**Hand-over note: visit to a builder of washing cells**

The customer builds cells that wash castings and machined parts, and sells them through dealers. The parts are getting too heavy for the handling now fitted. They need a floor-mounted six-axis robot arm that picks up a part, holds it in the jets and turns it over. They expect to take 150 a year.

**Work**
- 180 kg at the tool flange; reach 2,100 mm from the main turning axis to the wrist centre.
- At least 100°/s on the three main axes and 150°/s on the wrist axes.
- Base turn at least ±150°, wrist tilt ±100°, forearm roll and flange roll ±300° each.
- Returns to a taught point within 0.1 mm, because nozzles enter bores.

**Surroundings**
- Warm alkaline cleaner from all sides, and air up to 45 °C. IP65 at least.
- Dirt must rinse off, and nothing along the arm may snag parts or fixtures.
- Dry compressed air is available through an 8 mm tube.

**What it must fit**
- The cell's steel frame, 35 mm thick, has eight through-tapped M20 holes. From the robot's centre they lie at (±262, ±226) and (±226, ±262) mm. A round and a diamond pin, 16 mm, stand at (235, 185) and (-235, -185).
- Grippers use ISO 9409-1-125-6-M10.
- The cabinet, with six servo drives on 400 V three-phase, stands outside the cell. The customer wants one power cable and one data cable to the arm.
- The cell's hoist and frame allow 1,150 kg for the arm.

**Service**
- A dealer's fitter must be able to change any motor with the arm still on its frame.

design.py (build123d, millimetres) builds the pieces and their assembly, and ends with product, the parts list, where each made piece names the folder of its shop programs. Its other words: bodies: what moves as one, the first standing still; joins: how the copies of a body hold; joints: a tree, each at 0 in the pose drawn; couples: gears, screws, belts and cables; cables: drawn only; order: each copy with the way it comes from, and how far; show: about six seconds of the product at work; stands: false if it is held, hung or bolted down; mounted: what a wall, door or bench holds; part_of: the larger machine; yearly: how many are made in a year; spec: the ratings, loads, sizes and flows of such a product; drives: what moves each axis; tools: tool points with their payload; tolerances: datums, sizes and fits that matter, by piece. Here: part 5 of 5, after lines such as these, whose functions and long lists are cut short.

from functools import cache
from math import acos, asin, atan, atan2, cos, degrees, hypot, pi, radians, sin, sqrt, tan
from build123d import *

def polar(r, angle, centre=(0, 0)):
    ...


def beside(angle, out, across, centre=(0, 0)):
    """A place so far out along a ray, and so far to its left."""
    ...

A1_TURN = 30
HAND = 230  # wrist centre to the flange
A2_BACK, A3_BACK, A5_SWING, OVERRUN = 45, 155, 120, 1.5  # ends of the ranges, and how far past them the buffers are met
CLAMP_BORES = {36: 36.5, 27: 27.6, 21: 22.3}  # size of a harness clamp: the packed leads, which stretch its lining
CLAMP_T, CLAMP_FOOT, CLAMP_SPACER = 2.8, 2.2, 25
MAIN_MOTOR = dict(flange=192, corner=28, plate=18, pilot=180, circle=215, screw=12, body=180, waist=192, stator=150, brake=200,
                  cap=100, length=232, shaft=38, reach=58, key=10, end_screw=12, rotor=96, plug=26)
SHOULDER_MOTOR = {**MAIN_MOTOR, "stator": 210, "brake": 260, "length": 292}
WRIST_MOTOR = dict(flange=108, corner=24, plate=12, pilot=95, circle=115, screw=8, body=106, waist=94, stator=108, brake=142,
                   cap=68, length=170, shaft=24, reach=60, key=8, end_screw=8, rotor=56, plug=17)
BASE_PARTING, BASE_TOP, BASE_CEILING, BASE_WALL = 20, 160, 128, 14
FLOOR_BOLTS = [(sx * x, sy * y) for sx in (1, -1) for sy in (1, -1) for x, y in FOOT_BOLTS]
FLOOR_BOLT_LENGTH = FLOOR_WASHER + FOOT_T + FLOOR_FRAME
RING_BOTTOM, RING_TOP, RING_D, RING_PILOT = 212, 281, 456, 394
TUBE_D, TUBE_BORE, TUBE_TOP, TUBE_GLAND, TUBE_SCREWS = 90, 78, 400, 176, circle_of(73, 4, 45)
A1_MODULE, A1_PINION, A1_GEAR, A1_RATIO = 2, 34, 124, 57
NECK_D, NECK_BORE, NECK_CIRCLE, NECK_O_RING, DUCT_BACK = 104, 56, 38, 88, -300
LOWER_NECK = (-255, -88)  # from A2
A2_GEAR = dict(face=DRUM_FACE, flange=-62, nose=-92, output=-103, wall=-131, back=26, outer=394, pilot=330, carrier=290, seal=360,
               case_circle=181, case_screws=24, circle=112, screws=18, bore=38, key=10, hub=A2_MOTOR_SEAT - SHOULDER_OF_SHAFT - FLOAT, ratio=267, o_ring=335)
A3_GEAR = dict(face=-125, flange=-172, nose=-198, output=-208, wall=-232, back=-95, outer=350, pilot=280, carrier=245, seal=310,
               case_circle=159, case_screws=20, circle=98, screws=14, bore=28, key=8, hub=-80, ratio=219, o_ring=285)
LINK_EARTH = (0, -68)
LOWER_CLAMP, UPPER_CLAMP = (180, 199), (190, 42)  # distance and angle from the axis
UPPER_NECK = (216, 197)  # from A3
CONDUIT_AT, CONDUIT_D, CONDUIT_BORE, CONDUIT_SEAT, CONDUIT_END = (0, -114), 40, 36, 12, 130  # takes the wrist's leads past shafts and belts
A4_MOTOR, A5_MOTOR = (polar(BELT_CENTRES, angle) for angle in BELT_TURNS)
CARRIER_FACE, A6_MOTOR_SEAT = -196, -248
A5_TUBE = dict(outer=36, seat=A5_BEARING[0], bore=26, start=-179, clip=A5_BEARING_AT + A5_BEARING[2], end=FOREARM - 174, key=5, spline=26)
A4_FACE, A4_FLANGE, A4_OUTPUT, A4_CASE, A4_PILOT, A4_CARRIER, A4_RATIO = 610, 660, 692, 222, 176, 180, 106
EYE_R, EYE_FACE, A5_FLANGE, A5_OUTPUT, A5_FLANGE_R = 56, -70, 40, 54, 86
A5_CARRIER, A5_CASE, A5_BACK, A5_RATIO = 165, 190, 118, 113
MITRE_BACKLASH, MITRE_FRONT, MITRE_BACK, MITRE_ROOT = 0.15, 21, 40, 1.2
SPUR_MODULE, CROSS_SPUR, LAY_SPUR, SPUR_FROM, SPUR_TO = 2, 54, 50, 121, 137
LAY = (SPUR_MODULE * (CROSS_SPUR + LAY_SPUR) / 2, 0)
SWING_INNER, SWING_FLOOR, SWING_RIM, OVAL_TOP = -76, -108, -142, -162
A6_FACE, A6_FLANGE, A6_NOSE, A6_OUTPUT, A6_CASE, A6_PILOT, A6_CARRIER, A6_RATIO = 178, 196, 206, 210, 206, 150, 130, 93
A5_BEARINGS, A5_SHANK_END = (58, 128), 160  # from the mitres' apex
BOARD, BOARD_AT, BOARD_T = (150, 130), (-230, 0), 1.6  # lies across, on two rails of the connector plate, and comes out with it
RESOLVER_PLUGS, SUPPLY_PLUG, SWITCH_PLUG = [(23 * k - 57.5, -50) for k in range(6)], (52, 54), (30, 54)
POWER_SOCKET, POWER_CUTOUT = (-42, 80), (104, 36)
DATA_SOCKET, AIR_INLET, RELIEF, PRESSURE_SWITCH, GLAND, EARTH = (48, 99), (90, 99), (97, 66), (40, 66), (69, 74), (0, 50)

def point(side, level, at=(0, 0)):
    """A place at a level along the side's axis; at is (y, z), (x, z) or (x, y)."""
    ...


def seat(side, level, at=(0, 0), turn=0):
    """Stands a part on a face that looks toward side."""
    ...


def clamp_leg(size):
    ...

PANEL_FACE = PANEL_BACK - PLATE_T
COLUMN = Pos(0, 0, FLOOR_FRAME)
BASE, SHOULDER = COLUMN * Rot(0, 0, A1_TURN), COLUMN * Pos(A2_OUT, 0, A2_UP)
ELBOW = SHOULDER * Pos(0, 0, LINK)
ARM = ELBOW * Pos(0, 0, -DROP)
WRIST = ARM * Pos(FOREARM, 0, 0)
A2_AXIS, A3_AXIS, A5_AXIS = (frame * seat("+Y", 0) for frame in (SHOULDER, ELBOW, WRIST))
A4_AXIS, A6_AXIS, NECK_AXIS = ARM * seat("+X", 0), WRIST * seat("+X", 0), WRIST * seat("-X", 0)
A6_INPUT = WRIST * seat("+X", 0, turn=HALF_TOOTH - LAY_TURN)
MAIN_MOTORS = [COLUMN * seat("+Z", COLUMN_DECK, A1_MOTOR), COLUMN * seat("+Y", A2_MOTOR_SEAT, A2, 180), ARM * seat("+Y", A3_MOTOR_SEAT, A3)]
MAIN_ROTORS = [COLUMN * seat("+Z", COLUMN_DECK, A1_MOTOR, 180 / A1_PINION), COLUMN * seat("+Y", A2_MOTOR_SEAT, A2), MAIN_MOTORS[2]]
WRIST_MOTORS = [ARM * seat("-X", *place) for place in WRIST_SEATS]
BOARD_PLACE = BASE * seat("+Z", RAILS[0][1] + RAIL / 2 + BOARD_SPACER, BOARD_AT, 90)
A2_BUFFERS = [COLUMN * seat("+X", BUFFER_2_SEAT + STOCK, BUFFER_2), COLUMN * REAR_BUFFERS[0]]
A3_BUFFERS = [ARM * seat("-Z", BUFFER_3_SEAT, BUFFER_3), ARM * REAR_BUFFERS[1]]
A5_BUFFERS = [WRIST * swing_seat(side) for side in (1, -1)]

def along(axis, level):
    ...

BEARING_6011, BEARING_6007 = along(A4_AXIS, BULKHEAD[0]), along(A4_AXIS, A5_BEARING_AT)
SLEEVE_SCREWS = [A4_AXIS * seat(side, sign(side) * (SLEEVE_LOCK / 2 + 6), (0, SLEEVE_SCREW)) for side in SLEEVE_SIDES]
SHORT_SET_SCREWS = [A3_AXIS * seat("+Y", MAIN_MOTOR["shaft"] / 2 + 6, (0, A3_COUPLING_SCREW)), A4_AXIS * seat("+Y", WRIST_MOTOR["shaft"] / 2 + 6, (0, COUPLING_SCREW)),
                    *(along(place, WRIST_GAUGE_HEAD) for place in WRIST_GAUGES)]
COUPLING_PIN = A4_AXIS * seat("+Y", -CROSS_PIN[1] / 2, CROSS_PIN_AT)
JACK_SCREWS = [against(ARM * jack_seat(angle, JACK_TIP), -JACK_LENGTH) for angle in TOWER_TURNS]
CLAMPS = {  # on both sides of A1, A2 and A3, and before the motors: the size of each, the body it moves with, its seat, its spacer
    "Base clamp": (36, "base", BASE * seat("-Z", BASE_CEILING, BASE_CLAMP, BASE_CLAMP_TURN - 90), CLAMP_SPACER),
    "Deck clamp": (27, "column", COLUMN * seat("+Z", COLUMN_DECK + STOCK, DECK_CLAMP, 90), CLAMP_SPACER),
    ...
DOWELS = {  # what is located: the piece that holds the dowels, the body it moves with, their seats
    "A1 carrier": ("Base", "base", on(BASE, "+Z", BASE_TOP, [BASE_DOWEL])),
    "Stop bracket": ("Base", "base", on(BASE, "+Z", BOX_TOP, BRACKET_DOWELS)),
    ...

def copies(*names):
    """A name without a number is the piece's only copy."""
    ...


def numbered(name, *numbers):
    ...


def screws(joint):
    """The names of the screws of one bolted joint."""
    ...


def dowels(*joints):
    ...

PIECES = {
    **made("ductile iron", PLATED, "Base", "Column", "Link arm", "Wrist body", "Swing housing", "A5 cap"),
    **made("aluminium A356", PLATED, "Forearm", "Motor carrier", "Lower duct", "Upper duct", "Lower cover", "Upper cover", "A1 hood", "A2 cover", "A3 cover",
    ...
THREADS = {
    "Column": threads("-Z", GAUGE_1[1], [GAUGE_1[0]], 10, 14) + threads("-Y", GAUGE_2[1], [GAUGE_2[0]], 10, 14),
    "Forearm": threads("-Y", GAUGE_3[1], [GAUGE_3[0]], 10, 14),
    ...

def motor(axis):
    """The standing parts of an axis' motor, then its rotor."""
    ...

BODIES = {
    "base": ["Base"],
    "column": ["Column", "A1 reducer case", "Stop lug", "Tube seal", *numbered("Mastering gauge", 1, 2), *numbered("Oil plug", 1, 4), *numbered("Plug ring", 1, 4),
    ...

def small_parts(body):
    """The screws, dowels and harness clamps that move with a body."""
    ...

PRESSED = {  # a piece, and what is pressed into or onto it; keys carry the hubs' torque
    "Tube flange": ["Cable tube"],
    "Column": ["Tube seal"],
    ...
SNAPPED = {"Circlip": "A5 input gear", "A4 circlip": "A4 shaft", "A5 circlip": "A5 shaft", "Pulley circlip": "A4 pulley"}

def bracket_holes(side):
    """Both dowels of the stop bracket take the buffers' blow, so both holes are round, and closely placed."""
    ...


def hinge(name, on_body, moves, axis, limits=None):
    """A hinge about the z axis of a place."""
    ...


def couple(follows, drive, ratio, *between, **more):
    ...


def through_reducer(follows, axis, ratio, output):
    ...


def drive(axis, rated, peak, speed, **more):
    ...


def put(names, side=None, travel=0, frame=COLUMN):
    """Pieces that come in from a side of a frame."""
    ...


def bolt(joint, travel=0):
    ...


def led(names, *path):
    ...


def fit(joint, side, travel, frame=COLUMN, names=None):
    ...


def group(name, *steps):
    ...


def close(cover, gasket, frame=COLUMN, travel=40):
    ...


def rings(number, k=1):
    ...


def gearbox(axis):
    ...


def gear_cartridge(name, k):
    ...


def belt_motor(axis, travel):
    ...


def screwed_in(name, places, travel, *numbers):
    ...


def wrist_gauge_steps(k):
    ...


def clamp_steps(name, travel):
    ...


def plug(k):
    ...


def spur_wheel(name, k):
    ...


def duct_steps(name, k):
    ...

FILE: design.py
WRIST_STEPS = [
    put("Wrist body"), put([*dowels("Wrist"), "Wrist O-ring"], "-X", 14), put([*dowels("A5 carrier"), "A5 carrier O-ring"], "+Y", 14), *plug(5),
    group("neck", put("Neck cartridge"), put("Neck cartridge O-ring", "+X", 50), put(rings(6909), "+X", 15),
          group("input gears", put("A5 input gear"), put("Neck shim-1", "-X", 140),
                group("stub", put("A6 stub"), put(rings(6804), "-X", 100)), put("@stub", "+X", 205), put("Stub seal", "+X", 45),
                put(rings(6302), "+X", 35), put("Mitre shim-1", "+X", 22), led(["Key 5x16-1"], (0, 5, 0), (25, 0, 0)), put("A6 mitre-1", "+X", 25)),
          put("@input gears", "+X", 175), put(rings(6909, 2), "-X", 105), put("Neck shim-2", "-X", 90), put("Circlip", "-X", 90), put("Neck seal", "-X", 85)),
    *fit("Neck cartridge", "-X", 200, names="@neck"),
    put(rings(6911), "-Y", 35), put("Trunnion seal-1", "-Y", 20), put("Trunnion seal-2", "-Y", 12),
    group("A5 gearbox", put("A5 cap"), put(dowels("A5 case"), "-Y", 75),
          group("A5 reducer", put(gearbox("A5")), put(["A5 case O-ring", "A5 back O-ring"], "+Y", 35)),
          *fit("A5 case", "-Y", 70, names="@A5 reducer"), put("A5 seal", "-Y", 30), *plug(2),
          group("A5 pinion", put("A5 output gear"), put("Output shim", "+Y", 35), put("Key 6x20-3", "+X", 8)), put("@A5 pinion", "-Y", 40)),
    *fit("A5 carrier", "+Y", 40, names="@A5 gearbox"),
    group("swing", put("Swing housing"), put(numbered("Lug dowel", 1, 2), "+Y", 24), put([*dowels("A6 case"), "A6 O-ring-1"], "+X", 14),
          *screwed_in("A5 buffer", A5_BUFFERS, 13, 1, 2)),
    put("@swing", "-Y", 200), bolt("A5 cap"),
    gear_cartridge("Cross cartridge", 1), *fit("Cross cartridge", "-Y", 130, names="@Cross cartridge"),
    gear_cartridge("Lay cartridge", 2), *fit("Lay cartridge", "-Y", 130, names="@Lay cartridge"),
    group("A6 gearbox", put(gearbox("A6")), put("Mitre shim-4", "-X", 22), put("Key 5x16-4", "+X", 5, A6_INPUT), put("A6 mitre-4", "-X", 22),
          put(["A6 O-ring-2", "Flange O-ring"], "+X", 20)),
    put("@A6 gearbox", "+X", 70), *fit("A6 case", "+X", 28, names="Seal ring"), put("A6 seal", "+X", 15),
    *spur_wheel("Cross spur", 1), *spur_wheel("Lay spur", 2),
    put("Oval gasket", "-Y", 10), *fit("Oval cover", "-Y", 15), *plug(3), *wrist_gauge_steps(2), *wrist_gauge_steps(3),
    group("flange", put("Tool flange"), put(["Flange sleeve", *dowels("Tool flange")], "-X", 18)), *fit("Tool flange", "+X", 30, names="@flange"),
]

ARM_STEPS = [
    put("Forearm"), put(["Mastering gauge-3", *dowels("A3 case", "Upper duct"), "A3 O-ring"], "-Y", 14), *screwed_in("A3 buffer", A3_BUFFERS, 14, 1, 2),
    put("Nose O-ring-1", "+X", 14), put(dowels("Motor carrier"), "-X", 14),
    *fit("A3 case", "-Y", 55, names=gearbox("A3")),
    group("A3 motor", put(motor(3)), group("A3 shaft", put("A3 shaft"), put(["Key 8x32", "Key 10x32"], "+X", 10), put("A3 coupling", "+Y", 40)),
          put("@A3 shaft", "-Y", 60), *screwed_in("Set screw M6x6", SHORT_SET_SCREWS, 12, 1)),
    *fit("A3 motor", "+Y", 270, names="@A3 motor"),
    group("A4 tube", put("A4 shaft"), put("A4 circlip", "-X", 50), put(rings(6011), "-X", 50), put(numbered("Key 6x20", 1, 2), "+Y", 8)), put("@A4 tube", "-X", 820),
    *fit("Bearing retainer", "-X", 85), put("A4 pulley", "-X", 85),
    group("nose", put("Nose housing"), put(dowels("Nose"), "-X", 14), put([*dowels("A4 case"), "Nose O-ring-2"], "+X", 14)), put("@nose", "+X", 150),
    *fit("Nose", "+X", 68, names=gearbox("A4")), *wrist_gauge_steps(1),
    group("sleeve", put("A4 sleeve"), put("A4 seal", "+X", 18)), put("@sleeve", "+X", 100), *screwed_in("Set screw M4x6", SLEEVE_SCREWS, 8, 1, 2),
    group("A5 tube", put("A5 shaft"), put("A5 circlip", "-X", 52), put(rings(6007), "-X", 50), put("Key 5x20-3", "+Y", 8)), put("@A5 tube", "-X", 925),
    put("Pulley circlip", "-X", 38), put("A5 pulley", "-X", 38),
    {"put": ["Belt-1", "Belt-2"], "in_place": "wound"},  # endless belts, slipped slack over the pulleys' flanges
    group("carrier", put("Motor carrier"), put("Conduit", "+X", 15), *(put(f"Jack screw-{k}", "-Z", 24, place) for k, place in enumerate(JACK_SCREWS, 1))),
    *fit("Motor carrier", "-X", 320, names="@carrier"),
    *belt_motor(4, 80), *belt_motor(5, 80), put(numbered("Motor washer", *range(1, 9)), "-X", 10), bolt("Belt motors"),
    group("A6 motor", put(motor(6)), put("A6 coupling", "+X", 42), *screwed_in("Set screw M6x6", SHORT_SET_SCREWS, 10, 2), put("Thrust washer", "+X", 30),
          put("A6 shaft", "+X", 27), put("Cross pin", "+Z", 24, COUPLING_PIN)),
    *fit("A6 motor", "-X", 980, names="@A6 motor"),
    group("wrist", *WRIST_STEPS), put("@wrist", "+X", 65),
    led(screws("Wrist")[:10], (37, 0, 0), (0, 0, 150)), led(screws("Wrist")[10:], (37, 0, 0), (0, 0, -150)),
    group("bar", put("Harness bar"), *clamp_steps("Bar clamp", 10), *clamp_steps("Wrist clamp", 10)), *fit("Harness bar", "+Y", 65, names="@bar"),
]
ORDER = [
    put("Base"), put([*dowels("A1 carrier", "Stop bracket"), "Base O-ring"], "+Z", 14),
    group("column", put("Column"), put(["Tube seal", *dowels("A1 ring"), "Ring O-ring", "Mastering gauge-1"], "-Z", 110),
          group("A1 gearbox", put(gearbox("A1")), put("Tube O-ring", "-Z", 28), *fit("A1 gear", "+Z", 12)),
          *fit("A1 ring", "-Z", 90, names="@A1 gearbox"), *fit("Stop lug", "-Z", 40)),
    *fit("A1 carrier", "+Z", 60, names="@column"),
    group("tube", put("Tube flange"), put("Cable tube", "+Z", 25)), *fit("Tube flange", "-Z", 290, names="@tube"),
    group("bracket", put("Stop bracket"), put("A1 buffer-1", "+Y", 14, BASE), put("A1 buffer-2", "-Y", 14, BASE)),
    led(["@bracket"], (0, 0, 12), (*polar(-100, A1_TURN), 0)), bolt("Stop bracket", 145),
    group("A1 motor", put(motor(1)), put("A1 pinion", "-Z", 60), *fit("A1 pinion", "-Z", 10, names="Pinion washer")), *fit("A1 motor", "+Z", 190, names="@A1 motor"),
    put(["Mastering gauge-2", *dowels("A2 case", "Lower duct"), "A2 O-ring"], "-Y", 14), *plug(1), *plug(4), *screwed_in("A2 buffer", A2_BUFFERS, 14, 1, 2),
    *fit("A2 case", "-Y", 80, names=gearbox("A2")), *fit("A2 motor", "+Y", 180, names=motor(2)), *clamp_steps("Deck clamp", 115), *clamp_steps("Drum clamp", 125),
    group("link arm", put("Link arm"), put(["A2 seal", "A3 seal", *dowels("A2 carrier", "A3 carrier")], "+Y", 50), put(["Duct seal-1", "Duct seal-2"], "-Y", 20),
          bolt("Link earth")),
    *fit("A2 carrier", "-Y", 180, names="@link arm"),
    group("forearm", *ARM_STEPS), *fit("A3 carrier", "+Y", 140, names="@forearm"), *clamp_steps("Shoulder clamp", 170), *clamp_steps("Elbow clamp", 70),
    *duct_steps("Lower", 1), *duct_steps("Upper", 2), *clamp_steps("Base clamp", 130), *close("Floor plate", "Floor gasket", travel=20),
    group("connectors", put("Connector plate"), *fit("Power socket", "-X", 20, BASE),
          put(["Data socket", "Air inlet", "Relief valve", "Pressure switch", "Cable gland"], "-X", 10, BASE),
          bolt("Earth"), put(["Earth nut", "Board rail-1", "Board rail-2"], "+X", 12, BASE),
          *fit("Board rails", "-X", 5, BASE, numbered("Bonded seal", 1, 2)), put(numbered("Board spacer", 1, 2, 3, 4), "+Z", 5),
          *fit("Board", "+Z", 10, names="Resolver board")),
    put("Connector gasket", "-X", 10, BASE), *fit("Connector plate", "-X", 175, BASE, "@connectors"),
    put("A1 gasket", "+Z", 130), put("A1 hood", "+Z", 130), bolt("A1 hood", 230),
    *close("A2 cover", "A2 gasket", travel=185), *close("Lower cover", "Lower gasket"),
    *close("Upper cover", "Upper gasket"), *close("A3 cover", "A3 gasket", travel=240), *close("Rear hood", "Hood gasket", travel=230),
    *(led([f"{name}-{k}" for k, (_, y) in enumerate(FLOOR_BOLTS, 1) if y * s > 0], (0, 0, lift), (*polar(500 * s, A1_TURN + 90), 0))
      for name, lift in (("Floor washer", 10), ("Floor bolt", FLOOR_BOLT_LENGTH + 5)) for s in (1, -1)),
]


# ---- Harness. A station is a body, a point and the way the leads run there.
def station(body, frame, at, way):
    return body, (frame * Pos(*at)).position, (frame * Pos(*way)).position - frame.position


def through_clamp(name, way=-1):
    size, body, place, spacer = CLAMPS[name]
    return [station(body, place, (way * x, -clamp_leg(size), spacer + CLAMP_BORES[size] / 2 + CLAMP_T), (way, 0, 0)) for x in (-5, 5)]


UP, DOWN, AHEAD, BACK, FAR, NEAR = (0, 0, 1), (0, 0, -1), (1, 0, 0), (-1, 0, 0), (0, 1, 0), (0, -1, 0)
# A loop's rows are radius, angle, level and the way there: outward, clockwise, along the axis. Each loop is laid without twist in the middle of its joint's range
SERVICE_LOOP = [(165, 120, 86, (0.1, 1, 0)), (168, 40, 86, (0, 1, 0)), (165, -45, 86, (-0.1, 1, 0))]  # lets the connector plate come out by 200 with its board
# With the tube, 1.1 m from clamp to clamp take the 165 degrees each way of A1
A1_LOOP = [(134, 172, 42, (-0.1, 1, -0.1)), (136, 120, 40, (0.2, 1, 0)), (136, 36, 38, (-0.45, 1, 0)), (50, -14, 59, (-2.2, 1, 1.5))]
# Under each duct's cover, from the eye out to the clamp: 0.7 to 0.9 m from clamp to clamp take the swing of A2 or A3
EYE_LOOP = [(55, -75, -384, (3, 1, 0)), (110, -111, -349, (0.2, 1, 0.45)), (104, -220, -354, (-0.15, 1, -0.05)), (90, -322, -354, (0.1, 1, 0))]
EYE_MOUTH = -330  # where the harness lies on the axis of A2 or A3
BUNDLE_TURN = 200  # how the packed bundle lies in the base


def loop(body, frame, axis, rows, turn=0):
    return [station(body, frame, point(axis, level, polar(r, turn + angle)), point(axis, ahead, beside(turn + angle, out, -round_it)))
            for r, angle, level, (out, round_it, ahead) in rows]


BASE_RUN = [
    *loop("base", BASE, "Z", SERVICE_LOOP),
    *through_clamp("Base clamp", 1),
    *loop("base", BASE, "Z", A1_LOOP),
    station("base", COLUMN, (0, 0, BASE_TOP - 20), UP),
    station("column", COLUMN, (0, 0, TUBE_TOP - 15), UP),
]
COLUMN_RUN = [
    *through_clamp("Deck clamp"),
    station("column", SHOULDER, (LOWER_NECK[0], -160, LOWER_NECK[1]), NEAR),
    station("column", SHOULDER, (LOWER_NECK[0], DUCT_BACK + 6, LOWER_NECK[1]), NEAR),
    *through_clamp("Lower clamp", 1),
    *[(body, at, -way) for body, at, way in loop("column", SHOULDER, "Y", EYE_LOOP[::-1], LOWER_CLAMP[1])],
    station("column", SHOULDER, (0, EYE_MOUTH, 0), FAR),
    station("link arm", SHOULDER, (0, -235, 0), FAR),
]
ARM_RUN = [
    *COLUMN_RUN,
    *through_clamp("Shoulder clamp"),
    station("link arm", SHOULDER, (0, -220, 340), (0, -0.15, 1)),
    station("link arm", SHOULDER, (0, -258, 600), UP),
    station("link arm", SHOULDER, (0, -232, 720), UP),
    station("link arm", ELBOW, (0, -241, -151), (0, -0.5, 1)),
    station("link arm", ELBOW, (0, -262, -108), (0, -0.45, 1)),
    *through_clamp("Elbow clamp"),
    station("link arm", ELBOW, (0, EYE_MOUTH, 0), NEAR),
    *loop("forearm", ELBOW, "Y", EYE_LOOP, UPPER_CLAMP[1]),
    *through_clamp("Upper clamp"),
    station("forearm", ELBOW, (UPPER_NECK[0], DUCT_BACK, UPPER_NECK[1]), FAR),
    station("forearm", ARM, (226, -150, 222), (0.08, 1, -0.13)),
    station("forearm", ARM, (236, -50, 206), (0.08, 1, -0.2)),
    station("forearm", ARM, (224, 44, 125), (-0.1, 0.5, -1)),
    *through_clamp("Bar clamp"),
]
WRIST_RUN = [
    *through_clamp("Wrist clamp"),
    station("forearm", ARM, (190, 48, -110), (-0.55, -0.8, -0.2)),
    station("forearm", ARM, (CONDUIT_END, *CONDUIT_AT), BACK),
    station("forearm", ARM, (CARRIER_FACE - 10, *CONDUIT_AT), BACK),
]
LEADS = {  # axis: the motor lead's diameter; then, for it and for the resolver lead, its place in the packed bundle of each run
    1: (13, [(-11.7, 1.1)], [(-12.7, -8.4)]),
    2: (16, [(0, 10.2), (3.1, 0)], [(-11, 10.5), (-8.1, 0)]),
    3: (13, [(1.5, -11.6), (0, 7.3)], [(-7.9, -13), (9.3, 5.5)]),
    4: (9, [(12.1, 6.6), (6.6, -6.6), (5.7, -3.3)], [(15.2, -0.3), (10.8, -0.4), (7, 4.1)]),
    5: (9, [(11.6, -7.3), (-3.1, -8.8), (-5.7, -3.3)], [(-2.5, -1.9), (0.5, -2.2), (0, -8.1)]),
    6: (9, [(5, -1.2), (-9.1, -2), (0, 6.6)], [(-6.9, -7.1), (-9.3, 5.5), (-7, 4.1)]),
}
EARTH_LANES = [(9.9, 12.8), (5.1, 0.4)]
A2_RUN = [station("column", COLUMN, (18, 52, 446), (0.75, 0.65, 0.2)), *through_clamp("Drum clamp")]
BRANCHES = {  # from the last run to a motor
    3: [station("forearm", ARM, (220, 135, -52), (-0.2, 1, -0.1))],
    6: [station("forearm", ARM, (-290, 0, -96), (-1, 0, 0.2)), station("forearm", ARM, (-352, 47, -47), (0, 1, 1)), station("forearm", ARM, (-305, 108, 14), (1, 0.1, 0.3)),
        station("forearm", ARM, (-270, 80, 44), (0, -1, 0.2))],
}


def lanes(runs, places):
    """A lead's own points, beside the others of its bundle."""
    side, last = Vector(*polar(1, BUNDLE_TURN)), Vector(UP)
    for stations, (across, over) in zip(runs, places):
        for body, at, way in stations:
            way = way.normalized()
            if last.cross(way).length > 1e-6:
                side = side.rotate(Axis((0, 0, 0), last.cross(way)), last.get_angle(way))
            last = way
            yield body, at + side * across + way.cross(side) * over, way


def cable(d, finish, *stations):
    return {"d": d, "finish": finish, "through": [[body, [round(c, 1) for c in at], [round(c, 3) for c in way.normalized()]] for body, at, way in stations]}


def on_board(at, way):
    return station("base", BOARD_PLACE, (*at, BOARD_T + 6), way)


def behind_panel(at, depth, way=AHEAD):
    return station("base", BASE, (PANEL_FACE + depth, *at), way)


def motor_leads(axis):
    m, place = (MAIN_MOTOR, SHOULDER_MOTOR, MAIN_MOTOR, *[WRIST_MOTOR] * 3)[axis - 1], [*MAIN_MOTORS, *WRIST_MOTORS][axis - 1]
    body, runs = ("column", [BASE_RUN, A2_RUN]) if axis <= 2 else ("forearm", [BASE_RUN, ARM_RUN, WRIST_RUN])
    power, *places = LEADS[axis]
    starts = behind_panel((POWER_SOCKET[0] + 16 * (axis - 3.5), POWER_SOCKET[1]), 16), on_board(RESOLVER_PLUGS[axis - 1], (0, -1, 1))
    for k, (d, finish) in enumerate(((power, "orange rubber"), (6, "green rubber"))):
        socket = station(body, place, ((m["body"] + m["plug"]) / 2 - 1, (k - 0.5) * 1.2 * m["plug"], m["stator"] - 1.6 * m["plug"]), UP)
        branch = [(body, at + Vector(10 * k - 4, 0, 0), way) for body, at, way in BRANCHES.get(axis, [])]
        yield cable(d, finish, starts[k], *lanes(runs, places[k]), *branch, socket)


product = {
    "name": "Six-axis washing robot, 180 kg at 2100 mm",
    "yearly": 150,
    "pieces": {name: {**piece, "threads": THREADS[name]} if name in THREADS else piece for name, piece in PIECES.items()},
    "bodies": {body: copies(*names) + small_parts(body) for body, names in BODIES.items()},
    "joins": [[*copies(host, name), "press"] for host, names in PRESSED.items() for name in names]
    + [[*copies(host), name, "press"] for joint, (host, *_) in DOWELS.items() for name in dowels(joint)]
    + [[*copies(clip, host), "snap"] for clip, host in SNAPPED.items()],
    "joints": [  # A1 is mastered at 90, where its gauge stands over the stop bracket, the other axes at 0
        hinge("A1", "base", "column", COLUMN * seat("+Z", RING_BOTTOM), [A1_TURN - 165, A1_TURN + 165]),
        hinge("A2", "column", "link arm", along(A2_AXIS, A2_GEAR["flange"]), [-A2_BACK, 135]),
        hinge("A3", "link arm", "forearm", along(A3_AXIS, A3_GEAR["flange"]), [-A3_BACK, 50]),
        hinge("A4", "forearm", "wrist", along(A4_AXIS, A4_FLANGE), [-350, 350]),
        hinge("A5", "wrist", "swing", A5_AXIS, [-A5_SWING, A5_SWING]),
        hinge("A6", "swing", "flange", along(A6_AXIS, A6_FLANGE), [-350, 350]),
        hinge("A1 input", "column", "A1 input", COLUMN * seat("+Z", RING_TOP)),
        hinge("A1 rotor", "column", "A1 rotor", MAIN_ROTORS[0]),
        hinge("A2 rotor", "column", "A2 rotor", MAIN_ROTORS[1]),
        hinge("A3 rotor", "forearm", "A3 rotor", MAIN_ROTORS[2]),
        hinge("A4 shaft", "forearm", "A4 shaft", BEARING_6011),
        hinge("A4 rotor", "forearm", "A4 rotor", ARM * seat("+X", CARRIER_FACE, A4_MOTOR)),
        hinge("A5 input", "wrist", "A5 input", along(A5_AXIS, A5_OUTPUT)),
        hinge("A5 shaft", "wrist", "A5 shaft", along(A6_AXIS, -A5_BEARINGS[0])),
        hinge("A5 rotor", "forearm", "A5 rotor", ARM * seat("+X", CARRIER_FACE, A5_MOTOR)),
        hinge("A6 input", "swing", "A6 input", along(A6_AXIS, A6_FACE)),
        hinge("lay shaft", "swing", "lay shaft", WRIST * seat("+Y", SWING_INNER, LAY)),
        hinge("cross shaft", "swing", "cross shaft", along(A5_AXIS, SWING_INNER)),
        hinge("A6 with A5", "wrist", "thrust washer", along(A4_AXIS, A5_TUBE["start"])),
        hinge("A6 rotor", "thrust washer", "A6 rotor", along(A6_AXIS, -MITRE_BACK)),
    ],
    "couples": [  # the A1 gears run in an oil bath, and the wrist's in one that their open bearings join; each has a plug to fill and one to drain it
        through_reducer("A1 input", "A1", -A1_RATIO, "carrier"),
        couple("A1 rotor", "A1 input", -A1_GEAR / A1_PINION, "A1 pinion", "A1 gear"),
        through_reducer("A2 rotor", "A2", A2_GEAR["ratio"], "carrier"),
        through_reducer("A3 rotor", "A3", -A3_GEAR["ratio"], "carrier"),
        through_reducer("A4 shaft", "A4", A4_RATIO, "carrier"),
        {"follows": "A4 rotor", "drive": "A4 shaft", "between": copies("A4 motor pulley", "A4 pulley"), "belt": "Belt-1"},
        through_reducer("A5 input", "A5", -A5_RATIO, "case"),
        couple("A5 shaft", "A5 input", 1, "A5 input gear", "A5 output gear"),
        # The belt sees the turn of A4 too, which the controller adds to the A5 and A6 motors
        {"follows": "A5 rotor", "drive": "A5 shaft", "between": copies("A5 motor pulley", "A5 pulley"), "belt": "Belt-2"},
        through_reducer("A6 input", "A6", A6_RATIO, "carrier"),
        couple("lay shaft", "A6 input", 1, "A6 mitre-3", "A6 mitre-4"),
        couple("cross shaft", "lay shaft", -LAY_SPUR / CROSS_SPUR, "Cross spur", "Lay spur"),
        couple("A6 with A5", "A5", -1, "A6 mitre-1", "A6 mitre-2"),
        couple("A6 rotor", "cross shaft", -1, "A6 mitre-1", "A6 mitre-2"),
    ],
    "drives": [drive(1, 3200, 8000, 120), drive(2, 7900, 14000, 110), drive(3, 4000, 10000, 115), drive(4, 1100, 2800, 180),
               drive(5, 1000, 2500, 170, **{"with": "A4"}), drive(6, 600, 1500, 220, **{"with": "A4"})],  # the A6 motor turns with A5 too
    "tools": [{"on": "Tool flange-1", "at": list(along(A6_AXIS, HAND).position), "payload_kg": 180}],
    # Supply, from the controller's cabinet (not part of the arm), whose two-channel stop circuit cuts the drives and drops the brakes:
    #   drives A1 and A3: 400 V, 28 A, 64 A peak each; 80 A poles of the power socket, 13 mm lead (4 x 6 + 2 x 1 mm2), main motor
    #   drive A2: 400 V, 45 A, 80 A peak; 80 A poles, 16 mm lead (4 x 10 + 2 x 1 mm2), shoulder motor
    #   drives A4 to A6: 400 V, 8 A, 20 A peak each; 25 A poles, 9 mm lead (4 x 1.5 + 2 x 1 mm2), wrist motor
    #   the motor leads are screened and insulated for 125 C: bundled at 50 C they carry 33, 47 and 14 A
    #   overload: each drive limits its own current over time, and trips on its motor's thermistor
    #   brakes: 24 V, 1.2 A (A1 to A3) or 0.6 A (wrist) each, from the drive's brake output; 10 A poles, the 1 mm2 pair of the motor's lead
    #   resolvers and thermistors: 8 kHz from the resolver board, one screened 6 mm lead of twisted pairs from each of its six plugs
    #   resolver board: 24 V, 0.2 A (fused on the board) and RS-485 from the data socket; the pressure switch is on its input
    #   earth: from the power socket to the M8 stud of the connector plate, from there to the link arm, and in every motor lead
    # Each lead is a bundle of single cores, drawn as one round cable without its plug or lug
    "cables": [
        *(lead for axis in LEADS for lead in motor_leads(axis)),
        cable(6, "grey rubber", behind_panel(DATA_SOCKET, 8), on_board(SUPPLY_PLUG, DOWN)),
        cable(4, "grey rubber", behind_panel(PRESSURE_SWITCH, -32, BACK), behind_panel(PRESSURE_SWITCH, -45, BACK), behind_panel((54.5, 70), -62, (0, 29, 8)),
              behind_panel(GLAND, -45), behind_panel(GLAND, 10), on_board(SWITCH_PLUG, DOWN)),
        cable(6, "green rubber", behind_panel((EARTH[0], POWER_SOCKET[1] + 12), 16), behind_panel((EARTH[0], 74), 34, DOWN), behind_panel(EARTH, 16, (-1, 0, -0.5))),
        cable(4, "green rubber", behind_panel(EARTH, 16), station("base", BASE, (-275, 10, 80), AHEAD), *lanes([BASE_RUN, COLUMN_RUN], EARTH_LANES),
              station("link arm", SHOULDER, (LINK_EARTH[0], A2_GEAR["wall"] - 8, LINK_EARTH[1]), FAR)),
    ],
    "tolerances": {"Base": bracket_holes("+Z"), "Stop bracket": bracket_holes("-Z")},
    "order": ORDER,
    "show": [
        {"move": {"A1": -60, "A2": 35, "A3": 5, "A5": 50}, "seconds": 1.5},
        {"move": {"A1": 110, "A2": -10, "A3": -25, "A5": 35}, "seconds": 2},
        {"move": {"A2": 20, "A3": -10, "A4": 180, "A5": -70, "A6": 350}, "seconds": 1.5},
        {"move": {"A1": 0, "A2": 0, "A3": 0, "A4": 0, "A5": 0, "A6": 0}, "seconds": 2},
    ],
    "stands": False,
    "mounted": ["Base-1"],
    "part_of": "washing cell",  # whose floor frame takes the eight bolts and carries the two locating pins
    "spec": {"grams": 998000, "volts": 400, "ip": 65, "mates": [["Tool flange-1", "PCD 125"]],
             "loads": [{"on": "Tool flange-1", "newtons": 1766, "way": [0, 0, -1]}]},
}
